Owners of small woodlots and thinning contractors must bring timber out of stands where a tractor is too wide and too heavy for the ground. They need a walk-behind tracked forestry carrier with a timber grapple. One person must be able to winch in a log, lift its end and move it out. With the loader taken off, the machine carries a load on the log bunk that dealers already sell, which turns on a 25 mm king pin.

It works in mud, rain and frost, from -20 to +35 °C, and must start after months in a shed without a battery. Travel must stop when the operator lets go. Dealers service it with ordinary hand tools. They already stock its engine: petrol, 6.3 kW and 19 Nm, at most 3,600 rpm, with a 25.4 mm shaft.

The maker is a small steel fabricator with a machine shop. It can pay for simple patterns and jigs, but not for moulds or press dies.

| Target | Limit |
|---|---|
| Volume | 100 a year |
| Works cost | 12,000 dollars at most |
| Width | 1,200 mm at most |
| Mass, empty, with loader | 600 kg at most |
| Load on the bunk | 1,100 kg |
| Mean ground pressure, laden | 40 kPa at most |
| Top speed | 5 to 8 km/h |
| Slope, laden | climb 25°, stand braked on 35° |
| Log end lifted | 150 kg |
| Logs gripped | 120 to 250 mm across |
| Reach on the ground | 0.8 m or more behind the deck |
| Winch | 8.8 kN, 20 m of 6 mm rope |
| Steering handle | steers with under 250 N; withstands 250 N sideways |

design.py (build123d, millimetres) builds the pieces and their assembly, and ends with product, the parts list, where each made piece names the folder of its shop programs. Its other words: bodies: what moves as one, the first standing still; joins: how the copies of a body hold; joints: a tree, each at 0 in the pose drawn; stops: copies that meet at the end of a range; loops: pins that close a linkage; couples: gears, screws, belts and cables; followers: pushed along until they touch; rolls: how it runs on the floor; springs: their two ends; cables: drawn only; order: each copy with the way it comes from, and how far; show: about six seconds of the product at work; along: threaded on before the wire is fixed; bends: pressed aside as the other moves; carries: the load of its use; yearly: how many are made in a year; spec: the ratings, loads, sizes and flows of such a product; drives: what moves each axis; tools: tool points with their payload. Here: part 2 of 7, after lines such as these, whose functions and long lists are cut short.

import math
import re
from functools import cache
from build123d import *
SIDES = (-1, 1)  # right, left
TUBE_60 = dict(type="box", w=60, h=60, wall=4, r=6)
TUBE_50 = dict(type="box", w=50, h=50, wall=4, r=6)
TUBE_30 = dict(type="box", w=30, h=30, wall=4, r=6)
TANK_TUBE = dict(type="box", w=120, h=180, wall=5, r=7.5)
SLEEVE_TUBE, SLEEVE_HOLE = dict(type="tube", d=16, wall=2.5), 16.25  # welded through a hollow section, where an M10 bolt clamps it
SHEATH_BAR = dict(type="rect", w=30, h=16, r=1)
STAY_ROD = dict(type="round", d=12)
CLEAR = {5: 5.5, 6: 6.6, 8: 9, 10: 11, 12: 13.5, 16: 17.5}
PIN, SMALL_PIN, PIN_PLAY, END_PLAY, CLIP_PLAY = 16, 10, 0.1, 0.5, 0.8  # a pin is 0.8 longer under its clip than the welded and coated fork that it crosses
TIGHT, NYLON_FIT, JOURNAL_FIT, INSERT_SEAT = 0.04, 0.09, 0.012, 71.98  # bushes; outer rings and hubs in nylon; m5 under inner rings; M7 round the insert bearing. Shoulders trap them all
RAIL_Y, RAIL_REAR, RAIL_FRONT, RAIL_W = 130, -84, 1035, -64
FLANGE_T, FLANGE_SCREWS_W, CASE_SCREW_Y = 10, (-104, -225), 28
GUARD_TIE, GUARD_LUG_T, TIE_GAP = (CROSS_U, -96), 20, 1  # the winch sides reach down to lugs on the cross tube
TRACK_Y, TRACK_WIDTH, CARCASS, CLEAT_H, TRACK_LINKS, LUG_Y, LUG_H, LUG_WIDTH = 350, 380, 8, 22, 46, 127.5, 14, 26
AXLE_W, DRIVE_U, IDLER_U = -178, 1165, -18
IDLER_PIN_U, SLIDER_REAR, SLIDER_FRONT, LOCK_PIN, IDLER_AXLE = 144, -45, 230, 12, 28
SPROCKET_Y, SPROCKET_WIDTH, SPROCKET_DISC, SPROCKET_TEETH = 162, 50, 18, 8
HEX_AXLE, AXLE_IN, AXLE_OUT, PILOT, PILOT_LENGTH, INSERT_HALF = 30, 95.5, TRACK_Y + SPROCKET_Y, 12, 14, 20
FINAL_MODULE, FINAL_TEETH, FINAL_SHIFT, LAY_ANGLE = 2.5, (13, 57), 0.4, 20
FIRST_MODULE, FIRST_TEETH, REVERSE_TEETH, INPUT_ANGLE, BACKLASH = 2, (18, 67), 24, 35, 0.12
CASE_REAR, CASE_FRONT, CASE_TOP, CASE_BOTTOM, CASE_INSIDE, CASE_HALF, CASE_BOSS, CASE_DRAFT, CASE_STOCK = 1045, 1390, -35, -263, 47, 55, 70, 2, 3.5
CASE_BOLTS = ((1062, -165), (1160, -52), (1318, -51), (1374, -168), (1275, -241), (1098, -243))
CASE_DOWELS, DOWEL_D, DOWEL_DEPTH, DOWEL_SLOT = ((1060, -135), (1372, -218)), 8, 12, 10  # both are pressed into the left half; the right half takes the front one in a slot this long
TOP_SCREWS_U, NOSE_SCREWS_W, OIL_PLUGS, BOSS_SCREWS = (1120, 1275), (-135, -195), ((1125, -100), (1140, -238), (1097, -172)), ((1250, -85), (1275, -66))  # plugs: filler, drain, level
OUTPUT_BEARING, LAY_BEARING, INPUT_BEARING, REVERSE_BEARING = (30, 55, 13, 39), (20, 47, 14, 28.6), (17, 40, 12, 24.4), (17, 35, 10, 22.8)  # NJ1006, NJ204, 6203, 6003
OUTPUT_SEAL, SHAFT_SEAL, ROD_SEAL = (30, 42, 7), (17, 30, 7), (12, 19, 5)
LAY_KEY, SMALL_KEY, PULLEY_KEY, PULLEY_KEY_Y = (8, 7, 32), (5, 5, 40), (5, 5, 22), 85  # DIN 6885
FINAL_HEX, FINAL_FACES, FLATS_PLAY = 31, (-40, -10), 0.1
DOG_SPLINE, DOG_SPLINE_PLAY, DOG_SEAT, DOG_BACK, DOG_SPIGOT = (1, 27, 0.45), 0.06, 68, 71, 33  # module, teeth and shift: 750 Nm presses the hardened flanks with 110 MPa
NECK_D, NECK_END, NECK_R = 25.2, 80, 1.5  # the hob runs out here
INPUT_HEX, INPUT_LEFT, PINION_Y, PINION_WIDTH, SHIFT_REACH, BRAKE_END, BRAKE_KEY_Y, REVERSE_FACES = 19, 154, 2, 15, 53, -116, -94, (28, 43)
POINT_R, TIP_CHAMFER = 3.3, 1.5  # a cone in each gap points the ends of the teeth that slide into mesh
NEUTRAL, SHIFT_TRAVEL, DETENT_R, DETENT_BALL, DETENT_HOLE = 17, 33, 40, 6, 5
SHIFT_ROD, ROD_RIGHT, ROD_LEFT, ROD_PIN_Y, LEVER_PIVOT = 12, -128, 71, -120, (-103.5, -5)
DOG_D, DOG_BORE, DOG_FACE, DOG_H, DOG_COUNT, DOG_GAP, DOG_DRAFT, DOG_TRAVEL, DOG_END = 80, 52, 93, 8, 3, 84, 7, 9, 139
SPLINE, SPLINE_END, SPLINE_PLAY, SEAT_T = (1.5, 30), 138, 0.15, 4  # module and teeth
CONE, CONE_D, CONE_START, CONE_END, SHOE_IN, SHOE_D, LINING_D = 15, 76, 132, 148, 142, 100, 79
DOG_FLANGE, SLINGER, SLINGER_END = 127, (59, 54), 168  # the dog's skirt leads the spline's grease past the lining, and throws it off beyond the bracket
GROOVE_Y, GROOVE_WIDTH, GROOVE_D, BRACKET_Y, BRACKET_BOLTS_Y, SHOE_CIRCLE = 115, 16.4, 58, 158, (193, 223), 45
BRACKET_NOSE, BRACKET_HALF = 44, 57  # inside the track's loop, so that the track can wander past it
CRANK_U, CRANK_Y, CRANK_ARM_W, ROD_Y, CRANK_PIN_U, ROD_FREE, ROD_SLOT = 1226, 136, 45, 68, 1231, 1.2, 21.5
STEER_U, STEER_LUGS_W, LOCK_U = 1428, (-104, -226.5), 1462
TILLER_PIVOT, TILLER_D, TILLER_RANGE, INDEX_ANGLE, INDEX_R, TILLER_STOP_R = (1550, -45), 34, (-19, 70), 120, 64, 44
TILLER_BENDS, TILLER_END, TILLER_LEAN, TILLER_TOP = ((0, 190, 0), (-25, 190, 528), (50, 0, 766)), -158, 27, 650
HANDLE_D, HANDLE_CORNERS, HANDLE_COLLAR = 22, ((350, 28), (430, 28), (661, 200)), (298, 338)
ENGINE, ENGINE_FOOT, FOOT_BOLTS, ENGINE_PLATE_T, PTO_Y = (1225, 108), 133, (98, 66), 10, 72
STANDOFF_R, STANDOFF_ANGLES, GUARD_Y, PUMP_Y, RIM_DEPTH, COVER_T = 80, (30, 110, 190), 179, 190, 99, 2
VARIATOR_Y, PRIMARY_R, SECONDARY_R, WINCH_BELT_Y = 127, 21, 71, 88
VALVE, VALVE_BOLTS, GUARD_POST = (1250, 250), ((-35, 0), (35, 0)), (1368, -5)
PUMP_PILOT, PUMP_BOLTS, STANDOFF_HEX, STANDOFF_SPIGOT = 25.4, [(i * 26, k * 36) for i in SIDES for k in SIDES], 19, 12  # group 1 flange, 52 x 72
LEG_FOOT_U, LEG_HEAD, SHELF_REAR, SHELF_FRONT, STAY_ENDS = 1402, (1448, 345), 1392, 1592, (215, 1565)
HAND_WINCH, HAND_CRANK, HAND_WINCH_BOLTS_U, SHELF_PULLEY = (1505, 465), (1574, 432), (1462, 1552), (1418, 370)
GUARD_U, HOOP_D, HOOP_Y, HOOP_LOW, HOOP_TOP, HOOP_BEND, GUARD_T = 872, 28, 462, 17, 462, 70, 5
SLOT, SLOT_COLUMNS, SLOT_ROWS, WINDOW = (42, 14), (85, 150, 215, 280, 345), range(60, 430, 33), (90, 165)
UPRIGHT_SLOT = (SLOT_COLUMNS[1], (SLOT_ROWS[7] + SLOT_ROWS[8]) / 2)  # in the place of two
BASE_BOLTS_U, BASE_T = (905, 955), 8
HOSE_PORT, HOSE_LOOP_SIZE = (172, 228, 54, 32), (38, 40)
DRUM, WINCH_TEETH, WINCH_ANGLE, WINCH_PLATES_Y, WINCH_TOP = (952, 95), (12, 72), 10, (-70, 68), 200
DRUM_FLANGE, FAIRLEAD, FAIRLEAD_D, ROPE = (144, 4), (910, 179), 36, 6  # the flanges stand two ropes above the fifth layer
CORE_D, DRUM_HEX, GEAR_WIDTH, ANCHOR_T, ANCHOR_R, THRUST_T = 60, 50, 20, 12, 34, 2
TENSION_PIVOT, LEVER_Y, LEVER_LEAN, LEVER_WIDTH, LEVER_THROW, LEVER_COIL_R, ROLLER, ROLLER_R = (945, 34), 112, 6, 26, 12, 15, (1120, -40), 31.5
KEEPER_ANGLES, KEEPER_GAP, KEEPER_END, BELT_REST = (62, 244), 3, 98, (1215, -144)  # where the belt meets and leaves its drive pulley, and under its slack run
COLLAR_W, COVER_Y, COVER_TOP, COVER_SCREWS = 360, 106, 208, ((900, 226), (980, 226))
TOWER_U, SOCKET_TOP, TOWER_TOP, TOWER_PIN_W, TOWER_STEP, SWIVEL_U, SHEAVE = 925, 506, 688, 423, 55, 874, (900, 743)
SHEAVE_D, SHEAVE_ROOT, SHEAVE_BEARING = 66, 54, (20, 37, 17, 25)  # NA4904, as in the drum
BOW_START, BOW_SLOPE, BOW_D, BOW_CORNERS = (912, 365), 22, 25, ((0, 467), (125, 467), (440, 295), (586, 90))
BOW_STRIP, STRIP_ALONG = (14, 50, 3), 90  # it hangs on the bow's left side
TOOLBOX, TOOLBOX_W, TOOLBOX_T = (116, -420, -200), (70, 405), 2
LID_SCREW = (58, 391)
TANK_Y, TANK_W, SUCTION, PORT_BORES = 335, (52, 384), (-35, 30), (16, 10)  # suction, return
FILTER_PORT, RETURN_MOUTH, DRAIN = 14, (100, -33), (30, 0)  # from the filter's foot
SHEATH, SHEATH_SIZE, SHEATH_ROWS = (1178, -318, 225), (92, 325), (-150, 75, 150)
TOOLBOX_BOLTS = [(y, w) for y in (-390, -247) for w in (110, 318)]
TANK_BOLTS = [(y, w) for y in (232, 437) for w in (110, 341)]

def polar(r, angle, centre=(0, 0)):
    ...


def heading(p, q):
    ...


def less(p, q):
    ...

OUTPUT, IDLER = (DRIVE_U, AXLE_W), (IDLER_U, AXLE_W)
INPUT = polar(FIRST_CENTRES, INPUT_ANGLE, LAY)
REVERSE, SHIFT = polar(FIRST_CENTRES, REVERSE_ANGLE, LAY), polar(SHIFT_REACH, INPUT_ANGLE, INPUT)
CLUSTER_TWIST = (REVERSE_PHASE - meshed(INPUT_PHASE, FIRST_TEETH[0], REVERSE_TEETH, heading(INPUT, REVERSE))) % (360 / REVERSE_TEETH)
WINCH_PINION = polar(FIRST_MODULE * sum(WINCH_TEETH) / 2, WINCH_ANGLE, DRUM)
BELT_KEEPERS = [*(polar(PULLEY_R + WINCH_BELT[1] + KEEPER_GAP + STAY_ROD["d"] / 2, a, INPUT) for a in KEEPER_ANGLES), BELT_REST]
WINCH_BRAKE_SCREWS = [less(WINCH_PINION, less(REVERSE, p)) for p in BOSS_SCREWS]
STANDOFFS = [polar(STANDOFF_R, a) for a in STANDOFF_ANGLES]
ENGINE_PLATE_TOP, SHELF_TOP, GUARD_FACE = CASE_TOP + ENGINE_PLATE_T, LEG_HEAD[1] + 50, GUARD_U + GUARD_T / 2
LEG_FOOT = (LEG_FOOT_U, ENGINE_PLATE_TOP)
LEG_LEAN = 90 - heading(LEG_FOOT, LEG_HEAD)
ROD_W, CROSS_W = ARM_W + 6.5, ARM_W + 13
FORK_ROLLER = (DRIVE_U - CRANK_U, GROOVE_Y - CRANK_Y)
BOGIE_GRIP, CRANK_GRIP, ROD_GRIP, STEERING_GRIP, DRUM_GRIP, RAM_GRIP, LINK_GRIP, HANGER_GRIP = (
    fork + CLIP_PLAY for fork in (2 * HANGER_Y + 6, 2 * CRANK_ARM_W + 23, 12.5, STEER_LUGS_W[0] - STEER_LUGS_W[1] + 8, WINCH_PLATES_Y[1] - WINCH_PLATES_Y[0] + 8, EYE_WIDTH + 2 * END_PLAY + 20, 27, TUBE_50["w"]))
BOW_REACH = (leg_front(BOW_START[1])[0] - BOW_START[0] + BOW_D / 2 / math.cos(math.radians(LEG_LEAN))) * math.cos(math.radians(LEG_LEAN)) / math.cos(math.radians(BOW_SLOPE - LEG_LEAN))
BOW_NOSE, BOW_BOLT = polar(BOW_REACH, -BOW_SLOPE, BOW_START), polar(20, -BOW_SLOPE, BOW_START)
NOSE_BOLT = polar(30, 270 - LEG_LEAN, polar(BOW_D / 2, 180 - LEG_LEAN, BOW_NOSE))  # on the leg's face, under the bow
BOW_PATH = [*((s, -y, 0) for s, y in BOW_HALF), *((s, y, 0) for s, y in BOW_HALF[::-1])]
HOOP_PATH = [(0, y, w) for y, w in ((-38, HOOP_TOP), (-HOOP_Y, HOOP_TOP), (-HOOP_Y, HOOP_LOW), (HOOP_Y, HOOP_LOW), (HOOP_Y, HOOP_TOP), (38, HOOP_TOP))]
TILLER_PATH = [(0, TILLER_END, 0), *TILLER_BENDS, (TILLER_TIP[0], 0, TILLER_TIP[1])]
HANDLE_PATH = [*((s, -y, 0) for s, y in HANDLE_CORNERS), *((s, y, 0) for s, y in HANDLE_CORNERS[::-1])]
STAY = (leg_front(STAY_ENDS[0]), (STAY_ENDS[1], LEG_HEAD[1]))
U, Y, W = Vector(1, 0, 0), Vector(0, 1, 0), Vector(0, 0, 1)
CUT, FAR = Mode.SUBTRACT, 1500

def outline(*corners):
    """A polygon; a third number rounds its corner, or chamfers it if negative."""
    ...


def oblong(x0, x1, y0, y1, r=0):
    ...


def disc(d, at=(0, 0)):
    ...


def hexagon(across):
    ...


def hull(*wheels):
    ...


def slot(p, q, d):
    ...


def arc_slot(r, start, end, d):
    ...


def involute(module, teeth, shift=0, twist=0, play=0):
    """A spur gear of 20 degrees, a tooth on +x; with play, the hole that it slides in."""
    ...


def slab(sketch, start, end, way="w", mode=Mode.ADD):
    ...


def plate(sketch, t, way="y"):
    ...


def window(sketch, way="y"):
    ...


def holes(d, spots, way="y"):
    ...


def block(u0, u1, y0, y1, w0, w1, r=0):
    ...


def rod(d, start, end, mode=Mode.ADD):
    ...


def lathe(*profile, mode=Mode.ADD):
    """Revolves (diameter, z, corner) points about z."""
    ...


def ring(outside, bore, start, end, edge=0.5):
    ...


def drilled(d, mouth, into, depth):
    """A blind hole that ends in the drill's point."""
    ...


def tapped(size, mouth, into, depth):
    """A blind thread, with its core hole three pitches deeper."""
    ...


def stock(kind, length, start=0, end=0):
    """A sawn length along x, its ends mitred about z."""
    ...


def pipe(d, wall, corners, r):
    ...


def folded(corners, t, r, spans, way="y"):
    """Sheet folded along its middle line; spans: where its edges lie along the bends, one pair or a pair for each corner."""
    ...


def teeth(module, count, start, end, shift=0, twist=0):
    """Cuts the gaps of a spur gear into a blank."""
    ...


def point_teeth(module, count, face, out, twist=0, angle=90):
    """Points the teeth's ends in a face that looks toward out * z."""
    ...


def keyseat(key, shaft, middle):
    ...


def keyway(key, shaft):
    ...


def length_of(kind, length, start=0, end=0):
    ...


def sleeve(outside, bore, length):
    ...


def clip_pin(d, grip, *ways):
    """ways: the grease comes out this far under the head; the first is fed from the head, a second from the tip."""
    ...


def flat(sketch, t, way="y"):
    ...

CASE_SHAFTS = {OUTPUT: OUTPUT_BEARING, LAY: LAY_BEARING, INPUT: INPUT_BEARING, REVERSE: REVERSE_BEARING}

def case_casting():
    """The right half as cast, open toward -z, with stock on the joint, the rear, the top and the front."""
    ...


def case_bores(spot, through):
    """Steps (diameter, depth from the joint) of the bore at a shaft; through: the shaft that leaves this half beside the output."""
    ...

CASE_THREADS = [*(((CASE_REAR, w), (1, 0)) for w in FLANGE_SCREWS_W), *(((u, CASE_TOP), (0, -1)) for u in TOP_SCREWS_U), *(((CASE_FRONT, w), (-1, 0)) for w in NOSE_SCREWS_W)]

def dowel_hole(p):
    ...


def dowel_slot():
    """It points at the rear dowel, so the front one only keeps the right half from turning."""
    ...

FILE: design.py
def case_half(through, front_seat):
    with BuildPart() as part:
        add(case_casting())
        slab(oblong(CASE_REAR - DRIVE_U, CASE_FRONT - DRIVE_U, -FAR, CASE_TOP - AXLE_W), 0, FAR, "w", Mode.INTERSECT)
        for spot in CASE_SHAFTS:
            for d, depth in case_bores(spot, through):
                slab(disc(d, less(spot, OUTPUT)), 0, depth, "w", CUT)
        slab([dowel_hole(CASE_DOWELS[0]), front_seat], 0, DOWEL_DEPTH, "w", CUT)
        holes(SHIFT_ROD, [less(SHIFT, OUTPUT)], "w")
        slab(disc(ROD_SEAL[1], less(SHIFT, OUTPUT)), CASE_BOSS - ROD_SEAL[2], FAR, "w", CUT)
        holes(12, [less(p, OUTPUT) for p in OIL_PLUGS], "w")
        for p in BOSS_SCREWS:
            tapped(8, (*less(p, OUTPUT), CASE_BOSS), (0, 0, -1), 14)
        for mouth, into in CASE_THREADS:
            tapped(10, (*less(mouth, OUTPUT), CASE_SCREW_Y), (*into, 0), 20)
    return part.part


def make_right_case():
    with BuildPart() as part:
        add(case_half(REVERSE, dowel_slot()))
        holes(CLEAR[8], [less(p, OUTPUT) for p in CASE_BOLTS], "w")
        slab([disc(15, less(p, OUTPUT)) for p in CASE_BOLTS], CASE_HALF - 2, FAR, "w", CUT)
    return part.part


def make_left_case():
    with BuildPart() as part:
        add(case_half(INPUT, dowel_hole(CASE_DOWELS[1])))
        for p in CASE_BOLTS:
            tapped(8, (*less(p, OUTPUT), 0), (0, 0, 1), 20)
        mirror(about=Plane.YZ, mode=Mode.REPLACE)
    return part.part


DOG_SPLINE_TIP, DOG_SPLINE_BORE = DOG_SPLINE[0] * (DOG_SPLINE[1] + 2 + 2 * DOG_SPLINE[2]), 26


def output_blank():
    journal, floor = OUTPUT_BEARING[0] + JOURNAL_FIT, DOG_FACE - PILOT_LENGTH
    half = [(35, CASE_INSIDE), (journal, CASE_INSIDE), (journal, DOG_SEAT + 3), (DOG_SPLINE_TIP, NECK_END - 3), (DOG_SPLINE_TIP, DOG_FACE, -1), (16, DOG_FACE, -0.5), (16, floor), (0, floor)]
    with BuildPart() as part:
        lathe(*((p[0], -p[1], *p[2:]) for p in half[::-1]), *half)
    return part.part


SPLINE_SPANS = [sorted((s * (NECK_END - NECK_R - 0.5), s * DOG_FACE)) for s in SIDES]


def make_output_shaft():
    with BuildPart() as part:
        add(output_blank())
        slab(Face(disc(60).outer_wire(), [hexagon(FINAL_HEX).outer_wire()]), -CASE_INSIDE, FINAL_FACES[1], "w", CUT)
        for s, span in zip(SIDES, SPLINE_SPANS):
            lathe((40, s * DOG_SEAT), (40, s * NECK_END), (NECK_D, s * NECK_END, NECK_R), (NECK_D, s * DOG_SEAT, NECK_R), mode=CUT)
            teeth(*DOG_SPLINE[:2], *span, DOG_SPLINE[2])
    return part.part


def make_pilot_bush():
    """Its flange keeps the fixed dog on, and takes the thrust of the inner drive wheel, through the spline sleeve."""
    seat, floor, face = 16 + TIGHT, DOG_FACE - PILOT_LENGTH, AXLE_IN - END_PLAY
    with BuildPart() as part:
        lathe((PILOT, floor, -0.5), (seat, floor, -0.5), (seat, DOG_FACE), (40, DOG_FACE), (40, face), (PILOT, face, -0.5))
    return part.part


FINAL_TIP = FINAL_MODULE * (FINAL_TEETH[1] + 2 - 2 * FINAL_SHIFT)
FINAL_BLANK = ((39, -CASE_INSIDE), (39, -45), (50, FINAL_FACES[0]), *((FINAL_TIP, z) for z in FINAL_FACES))


def make_final_wheel():
    with BuildPart() as part:
        lathe((0, -CASE_INSIDE), *FINAL_BLANK, (0, FINAL_FACES[1]))
        teeth(FINAL_MODULE, FINAL_TEETH[1], *FINAL_FACES, -FINAL_SHIFT)
        window(hexagon(FINAL_HEX + FLATS_PLAY), "w")
    return part.part


def make_lay_shaft():
    tip, journal, end = FINAL_MODULE * (FINAL_TEETH[0] + 2 + 2 * FINAL_SHIFT), LAY_BEARING[0] + JOURNAL_FIT, CASE_INSIDE + LAY_BEARING[2]
    with BuildPart() as part:
        lathe((0, -end), (journal, -end, -1), (journal, -CASE_INSIDE), (26, -CASE_INSIDE), (26, -41), (tip, -41), (tip, -8), (24, -8), (24, CASE_INSIDE - END_PLAY, -0.5),
              (journal, CASE_INSIDE - END_PLAY), (journal, end, -1), (0, end))
        teeth(FINAL_MODULE, FINAL_TEETH[0], -41, -8, FINAL_SHIFT)
        keyseat(LAY_KEY, 24, 10)
    return part.part


def lay_wheel_blank():
    tip = FIRST_MODULE * (FIRST_TEETH[1] + 2)
    with BuildPart() as part:
        lathe((24, -8, -0.5), (42, -8), (42, -6), (tip, -6), (tip, 10, -TIP_CHAMFER), (42, 10, 2), (42, 26, -1), (24, 26, -0.5))
    return part.part


def make_lay_wheel():
    with BuildPart() as part:
        add(lay_wheel_blank())
        teeth(FIRST_MODULE, FIRST_TEETH[1], -6, 10)
        point_teeth(FIRST_MODULE, FIRST_TEETH[1], 10, 1)
        keyway(LAY_KEY, 24)
    return part.part


def make_lay_spacer():
    return sleeve(28, 24.2, CASE_INSIDE - 26)


INPUT_RIGHT, INPUT_KEYS = -CASE_INSIDE - INPUT_BEARING[2], ((SMALL_KEY, VARIATOR_Y), (PULLEY_KEY, PULLEY_KEY_Y))


def make_input_shaft():
    d = INPUT_BEARING[0]
    with BuildPart() as part:
        ring(d + JOURNAL_FIT, 0, INPUT_RIGHT, INPUT_LEFT, 1)
        slab(hexagon(INPUT_HEX), -CASE_INSIDE, CASE_INSIDE)
        for key, middle in INPUT_KEYS:
            keyseat(key, d, middle)
        tapped(6, (0, 0, INPUT_LEFT), (0, 0, -1), 13)
    return part.part


PINION_TIP = FIRST_MODULE * (FIRST_TEETH[0] + 2)
PINION_BLANK = [(d, k * (PINION_WIDTH / 2 - back)) for d, k, back in ((PINION_TIP - 2 * TIP_CHAMFER, -1, 0), (PINION_TIP, -1, TIP_CHAMFER), (PINION_TIP, 1, TIP_CHAMFER), (PINION_TIP - 2 * TIP_CHAMFER, 1, 0))]


def make_sliding_pinion():
    half = PINION_WIDTH / 2
    with BuildPart() as part:
        lathe((0, -half), *PINION_BLANK, (0, half))
        teeth(FIRST_MODULE, FIRST_TEETH[0], -half, half)
        for k in SIDES:
            point_teeth(FIRST_MODULE, FIRST_TEETH[0], k * half, k)
        window(hexagon(INPUT_HEX + 0.25), "w")
    return part.part


REVERSE_LEFT = CASE_INSIDE + REVERSE_BEARING[2]


def cluster_blank():
    small, large = (FIRST_MODULE * (n + 2) for n in (FIRST_TEETH[0], REVERSE_TEETH))
    journal, (near, far) = REVERSE_BEARING[0] + JOURNAL_FIT, REVERSE_FACES
    with BuildPart() as part:
        lathe((0, BRAKE_END), (journal, BRAKE_END, -1), (journal, -CASE_INSIDE), (22, -CASE_INSIDE), (22, -6), (small, -6), (small, 10), (28, 10), (28, near), (large, near, -TIP_CHAMFER), (large, far), (22, far),
              (22, CASE_INSIDE - END_PLAY), (journal, CASE_INSIDE - END_PLAY), (journal, REVERSE_LEFT, -1), (0, REVERSE_LEFT))
        tapped(6, (0, 0, BRAKE_END), (0, 0, 1), 13)
    return part.part


def make_reverse_cluster():
    """Always in mesh with the lay wheel, so the brake on its end holds in neutral too."""
    with BuildPart() as part:
        add(cluster_blank())
        teeth(FIRST_MODULE, FIRST_TEETH[0], -6, 10)
        teeth(FIRST_MODULE, REVERSE_TEETH, *REVERSE_FACES, 0, CLUSTER_TWIST)
        point_teeth(FIRST_MODULE, REVERSE_TEETH, REVERSE_FACES[0], -1, CLUSTER_TWIST, 118)  # only a long drill reaches here
        keyseat(SMALL_KEY, REVERSE_BEARING[0], BRAKE_KEY_Y)
    return part.part


def shift_rod_blank():
    with BuildPart() as part:
        ring(SHIFT_ROD - 0.05, 0, ROD_RIGHT, ROD_LEFT, 1)
    return part.part


def make_shift_rod():
    with BuildPart() as part:
        add(shift_rod_blank())
        holes(6, [(0, ROD_PIN_Y)], "u")
        rod(4, *((*polar(k * SHIFT_ROD, 90 - INPUT_ANGLE), PINION_Y) for k in (-1, 1)), CUT)
    return part.part


FORK_WIDTH = 22


def make_shift_fork():
    gap = PINION_WIDTH / 2 + 0.2
    with BuildPart() as part:
        block(12.5 - SHIFT_REACH, 12, -11, 11, -FORK_WIDTH / 2, FORK_WIDTH / 2)
        window(oblong(-SHIFT_REACH, 22 - SHIFT_REACH, -gap, gap))
        holes(SHIFT_ROD, [(0, 0)], "w")
        holes(4, [(0, 0)])
    return part.part


LEVER_ANGLE = heading(LEVER_PIVOT, (ROD_PIN_Y, SHIFT[1]))
LEVER_ARM = math.dist(LEVER_PIVOT, (ROD_PIN_Y, SHIFT[1]))


def make_gear_lever():
    with BuildPart() as part:
        plate(hull((LEVER_ARM, 0, 11), (-DETENT_R, 0, 19), (-150, 0, 6), (-DETENT_R, 0, 19)), 6, "w")
        holes(DETENT_HOLE, [polar(DETENT_R, 90 - heading(LEVER_PIVOT, (ROD_PIN_Y + shift, SHIFT[1]))) for shift in (0, NEUTRAL, SHIFT_TRAVEL)], "w")  # forward, neutral, reverse
        holes(8.2, [(0, 0)], "w")
        window(slot((LEVER_ARM - 5, 0), (LEVER_ARM + 1, 0), 6.3), "w")
    return part.part


def make_lever_lug():
    """The rod's dowel runs in its slot, which keeps the rod from turning and stops it in each gear."""
    reach, (y, w) = -79 - LEVER_PIVOT[0], less((ROD_PIN_Y, SHIFT[1]), LEVER_PIVOT)
    with BuildPart() as part:
        plate(outline((-16, -14, 30), (y - 11, w + 14, 10), (y - 11, w - 10, 6), (reach + 3, w - 10, 4), (reach + 3, w + 10, 4), (reach, w + 18, 4), (reach, 5, 4), (14, DETENT_R + 15, 12), (-16, DETENT_R + 15, 12)), 8, "u")
        holes(8.2, [(0, 0)], "u")
        holes(10, [(0, DETENT_R)], "u")
        window(slot((y + 0.15, w), (y + SHIFT_TRAVEL - 0.15, w), 6.3), "u")
    return part.part


# ---------------------------------------------------------------- steering clutches
DOG_LASH = DOG_GAP - 180 / DOG_COUNT - 0.2
DOG_FLANK = math.tan(math.radians(DOG_DRAFT))


def dog_gap(height):
    """A gap between two dogs, at this height above its floor."""
    apex = ((DOG_H + END_PLAY) / 2 - height) * DOG_FLANK / math.sin(math.radians(DOG_GAP / 2))
    return outline((apex, 0), polar(80, -DOG_GAP / 2, (apex, 0)), polar(80, DOG_GAP / 2, (apex, 0)))


def dog_gaps(floor, out):
    """The flanks' draft eases the dogs out under load, but stays below the spline's and their own friction."""
    for k in range(DOG_COUNT):
        extrude(Plane((0, 0, floor), x_dir=U, z_dir=W * out) * dog_gap(0).rotate(Axis.Z, 360 * k / DOG_COUNT), DOG_H + 1, dir=W * out, taper=-DOG_DRAFT, mode=CUT)


DOG_BLANK = ((DOG_SPLINE_BORE, DOG_SEAT + 1), (DOG_SPLINE_BORE + 2, DOG_SEAT), (DOG_SPIGOT, DOG_SEAT), (DOG_SPIGOT, DOG_BACK), (DOG_D, DOG_BACK), (DOG_D, DOG_FACE + DOG_H),
             (DOG_BORE, DOG_FACE + DOG_H), (DOG_BORE, DOG_FACE), (DOG_SPLINE_BORE, DOG_FACE))


def make_fixed_dog():
    """Splined on the output shaft, between its shoulder and the pilot bush."""
    with BuildPart() as part:
        lathe(*DOG_BLANK)
        dog_gaps(DOG_FACE, 1)
        window(involute(*DOG_SPLINE, play=DOG_SPLINE_PLAY), "w")
    return part.part


CONE_SLOPE = 2 * math.tan(math.radians(CONE))
DOG_TIP, DOG_ROOT = DOG_FACE + END_PLAY, DOG_FACE + DOG_H + END_PLAY
SPRING_SEAT = TRACK_Y - SPROCKET_Y - SEAT_T
SPLINE_BORE, SPLINE_TIP = SPLINE[0] * (SPLINE[1] - 2) + 0.5, SPLINE[0] * (SPLINE[1] + 2)  # the dog's teeth clear the hobbed root


def cone_d(y):
    return CONE_D - CONE_SLOPE * (y - CONE_START)


def sliding_dog_blank():
    near, far, bore = GROOVE_Y - GROOVE_WIDTH / 2, GROOVE_Y + GROOVE_WIDTH / 2, SPLINE_BORE
    with BuildPart() as part:
        lathe((bore, DOG_ROOT), (DOG_BORE, DOG_ROOT), (DOG_BORE, DOG_TIP), (DOG_D, DOG_TIP), (DOG_D, near), (GROOVE_D, near), (GROOVE_D, far), (DOG_D, far), (DOG_D, DOG_FLANGE), (CONE_D, DOG_FLANGE),
              (CONE_D, CONE_START), (cone_d(CONE_END), CONE_END), (SLINGER[0], CONE_END), (SLINGER[0], SLINGER_END), (SLINGER[1], SLINGER_END), (SLINGER[1], DOG_END), (bore, DOG_END))
    return part.part


def make_sliding_dog():
    with BuildPart() as part:
        add(sliding_dog_blank())
        dog_gaps(DOG_ROOT, -1)
        window(involute(*SPLINE, play=SPLINE_PLAY), "w")
    return part.part


SLEEVE_BLANK = ((SPLINE_TIP - 2, AXLE_IN), (SPLINE_TIP, AXLE_IN + 1), (SPLINE_TIP, SPLINE_END), (41, SPLINE_END), (41, SPRING_SEAT))


def make_spline_sleeve():
    """The dog slides on it, in molybdenum grease."""
    with BuildPart() as part:
        lathe((0, AXLE_IN), *SLEEVE_BLANK, (0, SPRING_SEAT))
        teeth(*SPLINE, AXLE_IN, SPLINE_END)
        window(hexagon(HEX_AXLE + FLATS_PLAY), "w")
    return part.part


def make_spring_seat():
    with BuildPart() as part:
        plate(disc(56), SEAT_T, "w")
        window(hexagon(HEX_AXLE + 0.4), "w")
    return part.part


SHOE_BOLTS = (60, 180, 300)


def make_brake_shoe():
    """Washers on its bolts set it forward as the lining wears, by 1.5 in all."""
    with BuildPart() as part:
        ring(SHOE_D, LINING_D, SHOE_IN, BRACKET_Y)
        holes(6, [polar(SHOE_CIRCLE, a) for a in SHOE_BOLTS], "w")
    return part.part


def make_shoe_lining():
    outside = LINING_D - 0.1
    with BuildPart() as part:
        lathe((cone_d(SHOE_IN - DOG_TRAVEL), SHOE_IN), (outside, SHOE_IN), (outside, BRACKET_Y), (cone_d(BRACKET_Y - DOG_TRAVEL), BRACKET_Y))
    return part.part


SPRING_LENGTH, SPRING_FREE = SPRING_SEAT - DOG_END, 80
SPRING_D, SPRING_WIRE = 52, 4


def make_clutch_spring():
    with BuildPart() as part:
        ring(SPRING_D, SPRING_D - 2 * SPRING_WIRE, 0, SPRING_LENGTH, 0)
    return part.part


def make_brake_bracket():
    foot, web = RAIL_FRONT + 4 - DRIVE_U, BRACKET_Y + 4
    with BuildPart() as part:
        folded([(BRACKET_NOSE, web), (foot, web), (foot, BRACKET_BOLTS_Y[1] + 20)], 8, 12, (-BRACKET_HALF, BRACKET_HALF), "w")
        holes(70, [(0, 0)])  # the cone goes on into it as the lining wears
        holes(CLEAR[6], [polar(SHOE_CIRCLE, a) for a in SHOE_BOLTS])
        holes(CLEAR[12], [(y, 0) for y in BRACKET_BOLTS_Y], "u")  # room to set the brake's gap
    return part.part


def make_bracket_rib():
    foot, web = RAIL_FRONT + 8 - DRIVE_U, BRACKET_Y + 8
    with BuildPart() as part:
        plate(outline((foot, web, -13), (BRACKET_NOSE - 4, web), (BRACKET_NOSE - 4, web + 8), (0, web + 17, 30), (-74, web + 17, 15), (-100, BRACKET_BOLTS_Y[1] + 12, 6), (foot, BRACKET_BOLTS_Y[1] + 12)), 8, "w")
    return part.part


def make_crank_lug():
    web, nose = BRACKET_Y - CRANK_Y, DRIVE_U + BRACKET_NOSE - CRANK_U
    with BuildPart() as part:
        plate(hull((0, 0, 10), (nose, web, 0), (nose - 30, web, 0)), 8, "w")
        holes(SMALL_PIN, [(0, 0)], "w")
    return part.part


CRANK_KNEE = (-16, -22, 14)


def crank_arm():
    """It reaches round the brake shoe to the dog's groove."""
    plate([hull((*FORK_ROLLER, 9), CRANK_KNEE), hull((0, 0, 13), CRANK_KNEE)], 6, "w")


def crank_holes():
    holes(SMALL_PIN + 0.5, [(0, 0)], "w")
    holes(6, [FORK_ROLLER], "w")


def make_upper_crank_arm():
    with BuildPart() as part:
        crank_arm()
        crank_holes()
    return part.part


def make_lower_crank_arm():
    pin = (CRANK_PIN_U - CRANK_U, ROD_Y - CRANK_Y)
    with BuildPart() as part:
        crank_arm()
        plate(hull((0, 0, 13), CRANK_KNEE, (*pin, 11)), 6, "w")
        crank_holes()
        holes(SMALL_PIN, [pin], "w")
    return part.part


def make_crank_hub():
    return sleeve(20, SMALL_PIN, 2 * CRANK_ARM_W - 6)


def make_crank_pin():
    return clip_pin(SMALL_PIN, CRANK_GRIP)


def make_rod_pin():
    return clip_pin(SMALL_PIN, ROD_GRIP)


def make_push_rod():
    """Its slot lets the tiller go right over while this side's dog still rides on the tips."""
    length = STEER_U - CRANK_PIN_U
    with BuildPart() as part:
        plate(slot((-length - ROD_SLOT, 0), (0, 0), 20), 6, "w")
        holes(SMALL_PIN + 0.2, [(0, 0)], "w")
        window(slot((-length - ROD_SLOT, 0), (ROD_FREE - length, 0), SMALL_PIN + 0.5), "w")
    return part.part


# ---------------------------------------------------------------- yoke and tiller
NOSE_W = sum(STEER_LUGS_W) / 2
NOSE_FACE = CASE_FRONT + 8 - STEER_U
YOKE_HALF = (STEER_LUGS_W[0] - STEER_LUGS_W[1]) / 2 - 4 - END_PLAY


def make_nose_plate():
    with BuildPart() as part:
        plate(oblong(-45, 45, -70, 70, 6), 8, "u")
        holes(CLEAR[10], [(s * CASE_SCREW_Y, w - NOSE_W) for s in SIDES for w in NOSE_SCREWS_W], "u")
    return part.part


def make_upper_steering_lug():
    with BuildPart() as part:
        plate(hull((LOCK_U - STEER_U, 0, 16), (NOSE_FACE, 38, 0), (NOSE_FACE, -38, 0)), 8, "w")
        holes(PIN, [(0, 0)], "w")
        holes(12, [(LOCK_U - STEER_U, 0)], "w")
    return part.part


SKID_SCREWS, SKID_W = [(1410, s * 28) for s in SIDES], -269.5


def make_lower_steering_lug():
    with BuildPart() as part:
        plate(outline((NOSE_FACE, -42), (-4, -42, 6), (20, -12, 16), (20, 12, 16), (-4, 42, 6), (NOSE_FACE, 42)), 8, "w")
        holes(PIN, [(0, 0)], "w")
        holes(8, [(u - STEER_U, y) for u, y in SKID_SCREWS], "w")
    return part.part


def make_steering_pin():
    return clip_pin(PIN, STEERING_GRIP, 40)


def make_yoke_post():
    return sleeve(30, PIN, 2 * YOKE_HALF)


def make_cross_arm():
    """Its heels stop on the nose plate, 2 after a steering brake seats."""
    with BuildPart() as part:
        plate(hull((0, -ROD_Y, 13), (0, 0, 22), (0, ROD_Y, 13), (-17, 43, 4), (-17, -43, 4)), 6, "w")
        holes(30.3, [(0, 0)], "w")
        holes(SMALL_PIN, [(0, s * ROD_Y) for s in SIDES], "w")
    return part.part


def make_lock_plate():
    with BuildPart() as part:
        plate(slot((0, 0), (LOCK_U - STEER_U, 0), 44), 6, "w")
        holes(30.3, [(0, 0)], "w")
        holes(8.3, [(LOCK_U - STEER_U, 0)], "w")
    return part.part


def make_yoke_cheek():
    post, top, low = STEER_U - TILLER_PIVOT[0], NOSE_W + YOKE_HALF - 6 - TILLER_PIVOT[1], CROSS_W + 3 - TILLER_PIVOT[1]
    with BuildPart() as part:
        plate(outline((post - 8, low), (post + 14, low), (post + 40, low + 37, 30), (42, -42, 30), (42, 42, 40), (-42, 42, 40), (-42, -20, 20), (-62, top, 10), (post - 8, top)), 6)
        holes(60.3, [(0, 0)])
    return part.part


SLEEVE_HALF, COIL_R, COIL_END, STOP_HOLE = 45, 23.5, -115, STAY_ROD["d"] + 0.3  # the spring is 64.4 long when wound up, in a room of 70


def make_tiller_sleeve():
    with BuildPart() as part:
        ring(60, TILLER_D + 0.4, -SLEEVE_HALF, SLEEVE_HALF, 1)
        drilled(7.5, (COIL_R, 0, SLEEVE_HALF), -W, 14)  # the balance spring's leg
    return part.part


def make_index_lug():
    with BuildPart() as part:
        plate(hull((0, 0, 38), (*polar(INDEX_R, INDEX_ANGLE), 15)), 8)
        holes(60.3, [(0, 0)])
        holes(12, [polar(INDEX_R, INDEX_ANGLE)])
        holes(STOP_HOLE, [polar(TILLER_STOP_R, INDEX_ANGLE)])
    return part.part


def make_tiller_stop():
    return length_of(STAY_ROD, 18)


def make_index_plate():
    places = [INDEX_ANGLE + a for a in (TILLER_RANGE[0], 0, TILLER_RANGE[1])]
    with BuildPart() as part:
        plate(hull((0, 0, 28), *((*polar(INDEX_R, a), 13) for a in (places[0], places[1], (places[1] + places[2]) / 2, places[2]))), 8)
        holes(TILLER_D + 0.3, [(0, 0)])
        holes(8.3, [polar(INDEX_R, a) for a in places])
        window(arc_slot(TILLER_STOP_R, places[0], places[2], STOP_HOLE))
    return part.part


COLLAR_BOLT_Y, TILLER_BEND, HANDLE_BEND, BOW_BEND = -144, 70, 45, 75


def make_tiller():
    with BuildPart() as part:
        pipe(TILLER_D, 3, TILLER_PATH, TILLER_BEND)
        slab(disc(8.5, (0, COLLAR_BOLT_Y)), -TILLER_D, TILLER_D, "w", CUT)
    return part.part


def make_tiller_cap():
    return flat(disc(TILLER_D - 6.2), 2, "u")


def make_tiller_collar():
    length = COIL_END - TILLER_END + 6
    with BuildPart() as part:
        lathe((TILLER_D + 0.3, 0, -1), (58, 0, -1), (58, 18), (48, 22), (48, length, 8), (0, length), (0, length - 6), (TILLER_D + 0.3, length - 6))
        drilled(7.5, (COIL_R, 0, 0), W, 14)
        holes(8.5, [(0, COIL_END - COLLAR_BOLT_Y)])
    return part.part


def make_handle_loop():
    with BuildPart() as part:
        pipe(HANDLE_D, 2, HANDLE_PATH, HANDLE_BEND)
    return part.part


def make_handle_collar():
    return sleeve(46, TILLER_D + 0.3, HANDLE_COLLAR[1] - HANDLE_COLLAR[0])


def make_skid_plate():
    rear = RAIL_FRONT - 3
    with BuildPart() as part:
        folded([(rear - DRIVE_U, -209 - AXLE_W), (rear - DRIVE_U, SKID_W - AXLE_W), (1432 - DRIVE_U, SKID_W - AXLE_W), (1492 - DRIVE_U, -205 - AXLE_W)], 6, 9, [(-60, 60), (-60, 60), (-110, 110), (-95, 95)])
        slab([disc(CLEAR[10], (s * CASE_SCREW_Y, FLANGE_SCREWS_W[1] - AXLE_W)) for s in SIDES], -FAR, 0, "u", CUT)
        holes(CLEAR[8], [(u - DRIVE_U, y) for u, y in SKID_SCREWS], "w")
    return part.part


def make_skid_spacer():
    return sleeve(16, CLEAR[8], STEER_LUGS_W[1] - 4 - SKID_W - 3)


# ---------------------------------------------------------------- engine frame and belt guard
FEET = [(i * FOOT_BOLTS[0], s * FOOT_BOLTS[1]) for i in (-1, 1) for s in SIDES]
BAR_BOLTS_U = (982, 1420)


def make_engine_plate():
    with BuildPart() as part:
        plate(oblong(1095 - ENGINE[0], 1428 - ENGINE[0], -79, 79, 12), ENGINE_PLATE_T, "w")
        holes(10, FEET, "w")
        for u in TOP_SCREWS_U:
            for s in SIDES:
                with Locations((u - ENGINE[0], s * CASE_SCREW_Y, ENGINE_PLATE_T / 2)):
                    CounterSinkHole(CLEAR[10] / 2, 11.3, ENGINE_PLATE_T, 90)
    return part.part

def make_winch_leg():
    with BuildPart() as part:
        stock(TUBE_30, math.dist(LEG_FOOT, LEG_HEAD), LEG_LEAN, LEG_LEAN)
        holes(SLEEVE_HOLE, [(math.dist(LEG_FOOT, polar(15, 180 - LEG_LEAN, NOSE_BOLT)), 0)])
    return part.part


def make_leg_sleeve():
    return length_of(SLEEVE_TUBE, TUBE_30["w"])


SHELF_BOLTS_U = (BAR_BOLTS_U[1], *HAND_WINCH_BOLTS_U)


def make_winch_shelf():
    with BuildPart() as part:
        stock(TUBE_50, SHELF_FRONT - SHELF_REAR)
        slab([disc(CLEAR[8], (u - SHELF_REAR, 0)) for u in SHELF_BOLTS_U], 0, 25, "w", CUT)
        holes(12, [(u - SHELF_REAR, 0) for u in (1470, 1520, 1570)])
        holes(CLEAR[10], [(SHELF_PULLEY[0] - SHELF_REAR, 0)])
    return part.part


def make_nut_bar():
    """Lies inside the shelf."""
    with BuildPart() as part:
        plate(oblong(10, SHELF_FRONT - SHELF_REAR - 15, -17, 17, 4), 10, "w")
        holes(8, [(u - SHELF_REAR, 0) for u in SHELF_BOLTS_U], "w")
    return part.part


def make_shelf_stay():
    rise = heading(*STAY)
    return length_of(STAY_ROD, math.dist(*STAY), rise + LEG_LEAN, rise - 90)


BAR_W = (490, SHELF_TOP + 4)


def make_top_bar():
    with BuildPart() as part:
        folded([(u - TOWER_U, w - BAR_W[0]) for u, w in ((962, BAR_W[0]), (1020, BAR_W[0]), (1385, BAR_W[1]), (1440, BAR_W[1]))], 8, 12, (-16, 16))
        holes(CLEAR[8], [(u - TOWER_U, 0) for u in BAR_BOLTS_U], "w")
    return part.part


STANDOFF_LENGTH = GUARD_Y - PTO_Y - COVER_T


def make_standoff():
    """Its spigot centres the pump plate on the crankshaft."""
    spigot, top = STANDOFF_SPIGOT - 0.05, STANDOFF_LENGTH + 10
    with BuildPart() as part:
        slab(hexagon(STANDOFF_HEX), 0, STANDOFF_LENGTH)
        lathe((0, -16), (8, -16, -0.8), (8, -3), (6, -3), (6, 0), (spigot, 0), (spigot, top, -0.5), (0, top))
        tapped(8, (0, 0, top), (0, 0, -1), 26)
    return part.part


def make_guard_post():
    with BuildPart() as part:
        ring(14, 0, 0, STANDOFF_LENGTH)
        for z, into in ((0, 1), (STANDOFF_LENGTH, -1)):
            tapped(8, (0, 0, z), (0, 0, into), 17)
    return part.part


GUARD_RIM = [less(p, ENGINE) for p in ((1050, 205), (1345, 205), (1428, -108), (1352, -197))]


def make_belt_guard():
    with BuildPart() as part:
        plate(outline(*GUARD_RIM[:1], (*GUARD_RIM[1], 20), (*GUARD_RIM[2], 20), GUARD_RIM[3], *(less(p, ENGINE) for p in ((1270, -170), (1130, -80), (1075, -30), (1050, 15)))), 3)
        holes(244, [less(OUTPUT, ENGINE)])  # clears the track
        holes(50, [(0, 0)])
        holes(STANDOFF_SPIGOT + 0.5, STANDOFFS)
        holes(CLEAR[8], [less(GUARD_POST, ENGINE)])
        holes(10, PUMP_BOLTS)
    return part.part


def make_guard_rim():
    with BuildPart() as part:
        folded(GUARD_RIM, COVER_T, 19, (-RIM_DEPTH, 0))
    return part.part


def make_guard_back():
    """Closes the belts' room toward the engine."""
    with BuildPart() as part:
        plate(outline(*((*less(p, ENGINE), r) for p, r in (((1072, 0), 5), ((1344, 0), 5), ((1344, -22), 3), ((1404, -22), 5), ((1345, 204), 20), ((1072, 204), 5)))), COVER_T)
        holes(50, [(0, 0)])
        holes(CLEAR[8], [*STANDOFFS, less(GUARD_POST, ENGINE)])
    return part.part


def make_lower_guard_back():
    """Closes the belts' room toward the gearbox."""
    with BuildPart() as part:
        plate(outline(*((*less(p, INPUT), 6) for p in ((1239, -38), (1408, -38), (1426, -108), (1352, -194), (1204, -156), (1204, -130)))), COVER_T)
        holes(24, [(0, 0)])
        holes(SHIFT_ROD + 4, [less(SHIFT, INPUT)])
        holes(CLEAR[8], [less(p, INPUT) for p in BOSS_SCREWS])
        holes(STOP_HOLE, [less(p, INPUT) for p in BELT_KEEPERS])
    return part.part


def make_belt_keeper():
    """Two hold the slack winch belt in, so that it bows out of the drive pulley's groove, and the third keeps it off the dog; belt and pulley slide on together."""
    return length_of(STAY_ROD, KEEPER_END - CASE_BOSS)


def make_pump_plate():
    valve = less(VALVE, ENGINE)
    with BuildPart() as part:
        plate(outline((-96, -32, 10), (0, -60, 20), (55, -60, 10), (88, 35, 20), (82, valve[1] + 30, 10), (-42, valve[1] + 30, 10), (-42, 100, 20), (-96, 10, 20)), 8)
        holes(PUMP_PILOT, [(0, 0)])
        holes(STANDOFF_SPIGOT, STANDOFFS)
        holes(CLEAR[8], [(valve[0] + u, valve[1] + w) for u, w in VALVE_BOLTS])
        holes(6, PUMP_BOLTS)
    return part.part


# ---------------------------------------------------------------- load guard
def make_hoop():
    with BuildPart() as part:
        pipe(HOOP_D, 4, HOOP_PATH, HOOP_BEND)
    return part.part


def make_guard_plate():
    half, low, top, r = HOOP_Y - HOOP_D / 2, HOOP_LOW + HOOP_D / 2, HOOP_TOP - HOOP_D / 2, HOOP_BEND - HOOP_D / 2
    reach = (SLOT[0] - SLOT[1]) / 2
    spots = [(s * y, w) for s in SIDES for y in SLOT_COLUMNS for w in SLOT_ROWS if (s > 0 or y == SLOT_COLUMNS[0] or w > TOOLBOX_W[1]) and not (y < WINDOW[0] and w < WINDOW[1] + 15)
             and not (y < HOSE_PORT[1] and w == SLOT_ROWS[0]) and math.dist((s * y, w), UPRIGHT_SLOT) > SLOT[0] / 2]
    with BuildPart() as part:
        plate(oblong(-half, half, low, top, r), GUARD_T, "u")
        window([slot((y - reach, w), (y + reach, w), SLOT[1]) for y, w in spots], "u")
        window(slot(*(polar(reach, a, UPRIGHT_SLOT) for a in (-90, 90)), SLOT[1]), "u")
        window(oblong(-WINDOW[0], WINDOW[0], low + 15, WINDOW[1], 8), "u")
        window(oblong(-38, 38, top - 18, top + 10), "u")
        window(slot(*((y, HOSE_PORT[2]) for y in HOSE_PORT[:2]), HOSE_PORT[3]), "u")
        holes(CLEAR[6], TOOLBOX_BOLTS + TANK_BOLTS, "u")
    return part.part


TONGUE_REAR, PINION_SEAT = GUARD_TIE[0] - 24, INPUT_BEARING[1] - TIGHT / 2
WINCH_INSIDE = (WINCH_PLATES_Y[0] + 4, WINCH_PLATES_Y[1] - 4)


def make_guard_base():
    with BuildPart() as part:
        plate(oblong(GUARD_U + 10.7 - DRUM[0], TONGUE_REAR - 1 - DRUM[0], -150, 150, 8), BASE_T, "w")
        holes(CLEAR[10], [(u - DRUM[0], s * RAIL_Y) for u in BASE_BOLTS_U for s in SIDES], "w")
    return part.part


def winch_side():
    """Carries the winch, holds the tower's socket at two heights, and ties both down to the chassis."""
    low, front, top = GUARD_TIE[1] - 22, GUARD_TIE[0] + 19, COLLAR_W + 4
    corners = [(GUARD_U + HOOP_D / 2, BASE_T), (TONGUE_REAR, BASE_T), (TONGUE_REAR, low, 18), (front, low, 18), (front, -30, 40), (1069, 70, 20), (1069, 140, 20), (1003, 195, 30), (975, top), (GUARD_FACE, top),
               (GUARD_FACE, 40), (GUARD_U + HOOP_D / 2, 32)]
    with BuildPart() as part:
        plate(outline(*((*less(c[:2], DRUM), *c[2:]) for c in corners)), 8)
        holes(PIN, [less(FAIRLEAD, DRUM)])
        holes(PINION_SEAT, [less(WINCH_PINION, DRUM)])
        holes(CLEAR[16], [less(GUARD_TIE, DRUM)])
    return part.part


def make_right_winch_side():
    with BuildPart() as part:
        add(winch_side())
        holes(SHEAVE_BEARING[0], [(0, 0)])
        holes(8, [less(p, DRUM) for p in WINCH_BRAKE_SCREWS])
    return part.part


def make_left_winch_side():
    with BuildPart() as part:
        add(winch_side())
        holes(PIN, [(0, 0), less(TENSION_PIVOT, DRUM)])
        holes(4.5, [polar(LEVER_COIL_R, 180, less(TENSION_PIVOT, DRUM))])
        holes(6, [less(p, DRUM) for p in COVER_SCREWS])
    return part.part


SOCKET_HALF = TUBE_60["w"] / 2  # the rope runs behind the socket, and nothing stands out there


def make_winch_roof():
    return flat(oblong(-SOCKET_HALF, 40, *WINCH_INSIDE), 8, "w")


def make_socket_collar():
    half = SOCKET_HALF + 0.15
    with BuildPart() as part:
        plate(oblong(-SOCKET_HALF, 48, *WINCH_INSIDE), 8, "w")
        window(oblong(-2 * half, half, -half, half, TUBE_60["r"]), "w")
    return part.part


def make_winch_cover():
    rear, front = GUARD_FACE + 2 - DRUM[0], 1047 - DRUM[0]
    with BuildPart() as part:
        folded([(rear, WINCH_PLATES_Y[1] + 5), (rear, COVER_Y), (front, COVER_Y), (front, GUARD_Y - 1)], COVER_T, COVER_T, (TENSION_PIVOT[1] - DRUM[1], COVER_TOP - DRUM[1]), "w")
        holes(2 * LEVER_COIL_R + 10, [less(TENSION_PIVOT, DRUM)])
        window(oblong(front - 12, front + 12, -FAR, 64 - DRUM[1]))  # the lever's arm swings under it
    return part.part


def make_cover_top():
    side, top = WINCH_PLATES_Y[1] + 4 + COVER_T / 2, COVER_TOP + COVER_T / 2 - DRUM[1]
    with BuildPart() as part:
        folded([(side, top + 28), (side, top), (COVER_Y + COVER_T / 2, top)], COVER_T, COVER_T, (GUARD_FACE + 1 - DRUM[0], 1049 - DRUM[0]), "u")
        holes(CLEAR[6], [less(p, DRUM) for p in COVER_SCREWS])
    return part.part


def make_tower_socket():
    with BuildPart() as part:
        stock(TUBE_60, SOCKET_TOP - WINCH_TOP - 8)
        holes(LOCK_PIN + 0.5, [(TOWER_PIN_W - WINCH_TOP - 8, 0)])
    return part.part


def make_socket_cheek():
    return flat(oblong(GUARD_U - 18 - TOWER_U, 24, -24, 22, 5), 8)


def make_bar_lug():
    with BuildPart() as part:
        plate(outline((30, -20), (78, -20, 8), (78, 20, 8), (30, 20)), 8, "w")
        holes(8, [(BAR_BOLTS_U[0] - TOWER_U, 0)], "w")
    return part.part


def make_bow_tab():
    rear = GUARD_U + HOOP_D / 2 - BOW_BOLT[0]
    with BuildPart() as part:
        plate(hull((0, 0, 16), (rear, 24, 0), (rear, -20, 0)), 6)
        holes(CLEAR[8], [(0, 0)])
    return part.part


BOW_FLAT, BOW_WALL, BOW_DRAIN = 42, 2, (BOW_REACH, 35)


def pressed(x, y, wide, thick):
    """A tube's outline across x, where it is pressed to this width and thickness."""
    side, high = thick / 2 * (0.71 + 0.2 * (wide - thick) / wide), (wide - thick) / 2 + thick * 0.355
    ends = [(x, y + i * side, k * high) for i, k in ((1, -1), (1, 1), (-1, 1), (-1, -1))]
    middles = [(x, y + thick / 2, 0), (x, y, wide / 2), (x, y - thick / 2, 0), (x, y, -wide / 2)]
    return Wire([Edge.make_three_point_arc(ends[k], middles[k], ends[(k + 1) % 4]) for k in range(4)])


def make_engine_bow():
    wide, run = math.pi * (BOW_D - BOW_WALL) / 2 + BOW_WALL, 1.2 * BOW_D
    path = [(BOW_FLAT + run, BOW_PATH[0][1], 0), *BOW_PATH[1:-1], (BOW_FLAT + run, BOW_PATH[-1][1], 0)]
    with BuildPart() as part:
        pipe(BOW_D, BOW_WALL, path, BOW_BEND)
        for s in SIDES:
            y = s * BOW_CORNERS[0][1]
            add(Solid.make_loft([pressed(0, y, wide, 2 * BOW_WALL), pressed(BOW_FLAT, y, wide, 2 * BOW_WALL), pressed(BOW_FLAT + run, y, BOW_D - 0.1, BOW_D - 0.1)], True))
        holes(CLEAR[8], [(20, 0)])
        slab(disc(5, BOW_DRAIN), -BOW_D, 0, "w", CUT)  # drains it
    return part.part


def make_nose_tab():
    """Hangs from the bow, flat on the winch leg."""
    with BuildPart() as part:
        plate(oblong(-17, 19.3, -16, 16, 4), 6, "w")
        holes(CLEAR[10], [(0, 0)], "w")
    return part.part


def make_bow_strip():
    width, length, t = BOW_STRIP
    return flat(oblong(-width / 2, width / 2, 8 - length, 8, 4), t)


SHEATH_BOLTS = [(i * (SHEATH_SIZE[0] / 2 - 8), w) for i in SIDES for w in SHEATH_ROWS]


def make_sheath_plate():
    with BuildPart() as part:
        plate(oblong(-SHEATH_SIZE[0] / 2, SHEATH_SIZE[0] / 2, -SHEATH_SIZE[1] / 2, SHEATH_SIZE[1] / 2, 4), 3)
        holes(CLEAR[6], SHEATH_BOLTS)
    return part.part


def make_sheath_bar():
    with BuildPart() as part:
        stock(SHEATH_BAR, SHEATH_SIZE[1])
        holes(CLEAR[6], [(SHEATH_SIZE[1] / 2 + w, 0) for w in SHEATH_ROWS])
    return part.part


def make_sheath_bracket():
    (s0, y0), (s1, y1) = BOW_CORNERS[1:3]
    slope = (y0 - y1) / (s1 - s0)
    edge = [(s, -y0 + slope * (s - s0) + BOW_D / 2 * math.hypot(1, slope)) for s in (250, 325)]
    return flat(outline(*edge, (325, SHEATH[1] - 1.5), (250, SHEATH[1] - 1.5)), 4, "w")


CLINCH = (8.7, 11, 4)  # M6: shank, body, height


def make_toolbox_shell():
    (deep, right, left), half = TOOLBOX, TOOLBOX_T / 2
    with BuildPart() as part:
        folded([(TOOLBOX_T, right + half), (deep - half, right + half), (deep - half, left - half), (TOOLBOX_T, left - half)], TOOLBOX_T, TOOLBOX_T, (TOOLBOX_W[0] + 2 * TOOLBOX_T, TOOLBOX_W[1]), "w")
        slab(disc(CLINCH[0], LID_SCREW), left - 10, left, "y", CUT)
    return part.part


def make_toolbox_back():
    (deep, right, left), half = TOOLBOX, TOOLBOX_T / 2
    with BuildPart() as part:
        folded([(half, TOOLBOX_W[1]), (half, TOOLBOX_W[0] + half), (deep, TOOLBOX_W[0] + half)], TOOLBOX_T, TOOLBOX_T, (right, left))
        holes(CLEAR[6], TOOLBOX_BOLTS, "u")
    return part.part


def make_toolbox_lid():
    (deep, right, left), top = TOOLBOX, TOOLBOX_W[1] + TOOLBOX_T / 2
    inner = left + CLINCH[2] + TOOLBOX_T / 2
    with BuildPart() as part:
        folded([(right - 3.5, top - 18), (right - 3.5, top), (inner, top), (inner, top - 26)], TOOLBOX_T, TOOLBOX_T, (0.5, deep + 4), "u")
        slab(disc(CLEAR[6], LID_SCREW), left, left + 10, "y", CUT)
    return part.part


TANK_U = GUARD_FACE + 3 + TANK_TUBE["w"] / 2


def make_tank_shell():
    with BuildPart() as part:
        stock(TANK_TUBE, TANK_W[1] - TANK_W[0])
        slab(disc(PORT_BORES[0] + 6, SUCTION[::-1]), 0, FAR, "y", CUT)
    return part.part


def make_tank_floor():
    with BuildPart() as part:
        plate(oblong(-60, 63, -93, 93, 6), 3, "w")
        holes(20, [DRAIN], "w")
    return part.part


def make_tank_roof():
    with BuildPart() as part:
        plate(oblong(-60, 63, -93, 93, 6), 3, "w")
        holes(44, [(10, 0)], "w")
    return part.part


def make_tank_strap():
    with BuildPart() as part:
        plate(oblong(TANK_BOLTS[0][0] - 10, TANK_BOLTS[2][0] + 10, -15, 15, 4), 3, "u")
        holes(CLEAR[6], [(y, 0) for y, _ in TANK_BOLTS[::2]], "u")
    return part.part


# ---------------------------------------------------------------- power winch
DRUM_ENDS = (WINCH_INSIDE[0] + END_PLAY + THRUST_T, WINCH_INSIDE[1] - END_PLAY - THRUST_T)
CORE_ENDS = (DRUM_ENDS[0] + 2, DRUM_ENDS[1] - GEAR_WIDTH)  # the flanges' outer faces
DRUM_SEATS = (DRUM_ENDS[0] + SHEAVE_BEARING[2], DRUM_ENDS[1] - SHEAVE_BEARING[2])
ANCHOR_Y, ANCHOR_SCREW, SCREW_SINK, DRUM_SEAT = CORE_ENDS[0] + ANCHOR_T / 2, 12, 18, SHEAVE_BEARING[1] - TIGHT


def core_blank():
    (start, end), (near, far), seat = DRUM_ENDS, DRUM_SEATS, DRUM_SEAT
    with BuildPart() as part:
        lathe((seat, start, -0.5), (CORE_D, start, -0.5), (CORE_D, end, -2), (seat, end, -0.5), (seat, far), (34, far), (34, near), (seat, near))
    return part.part
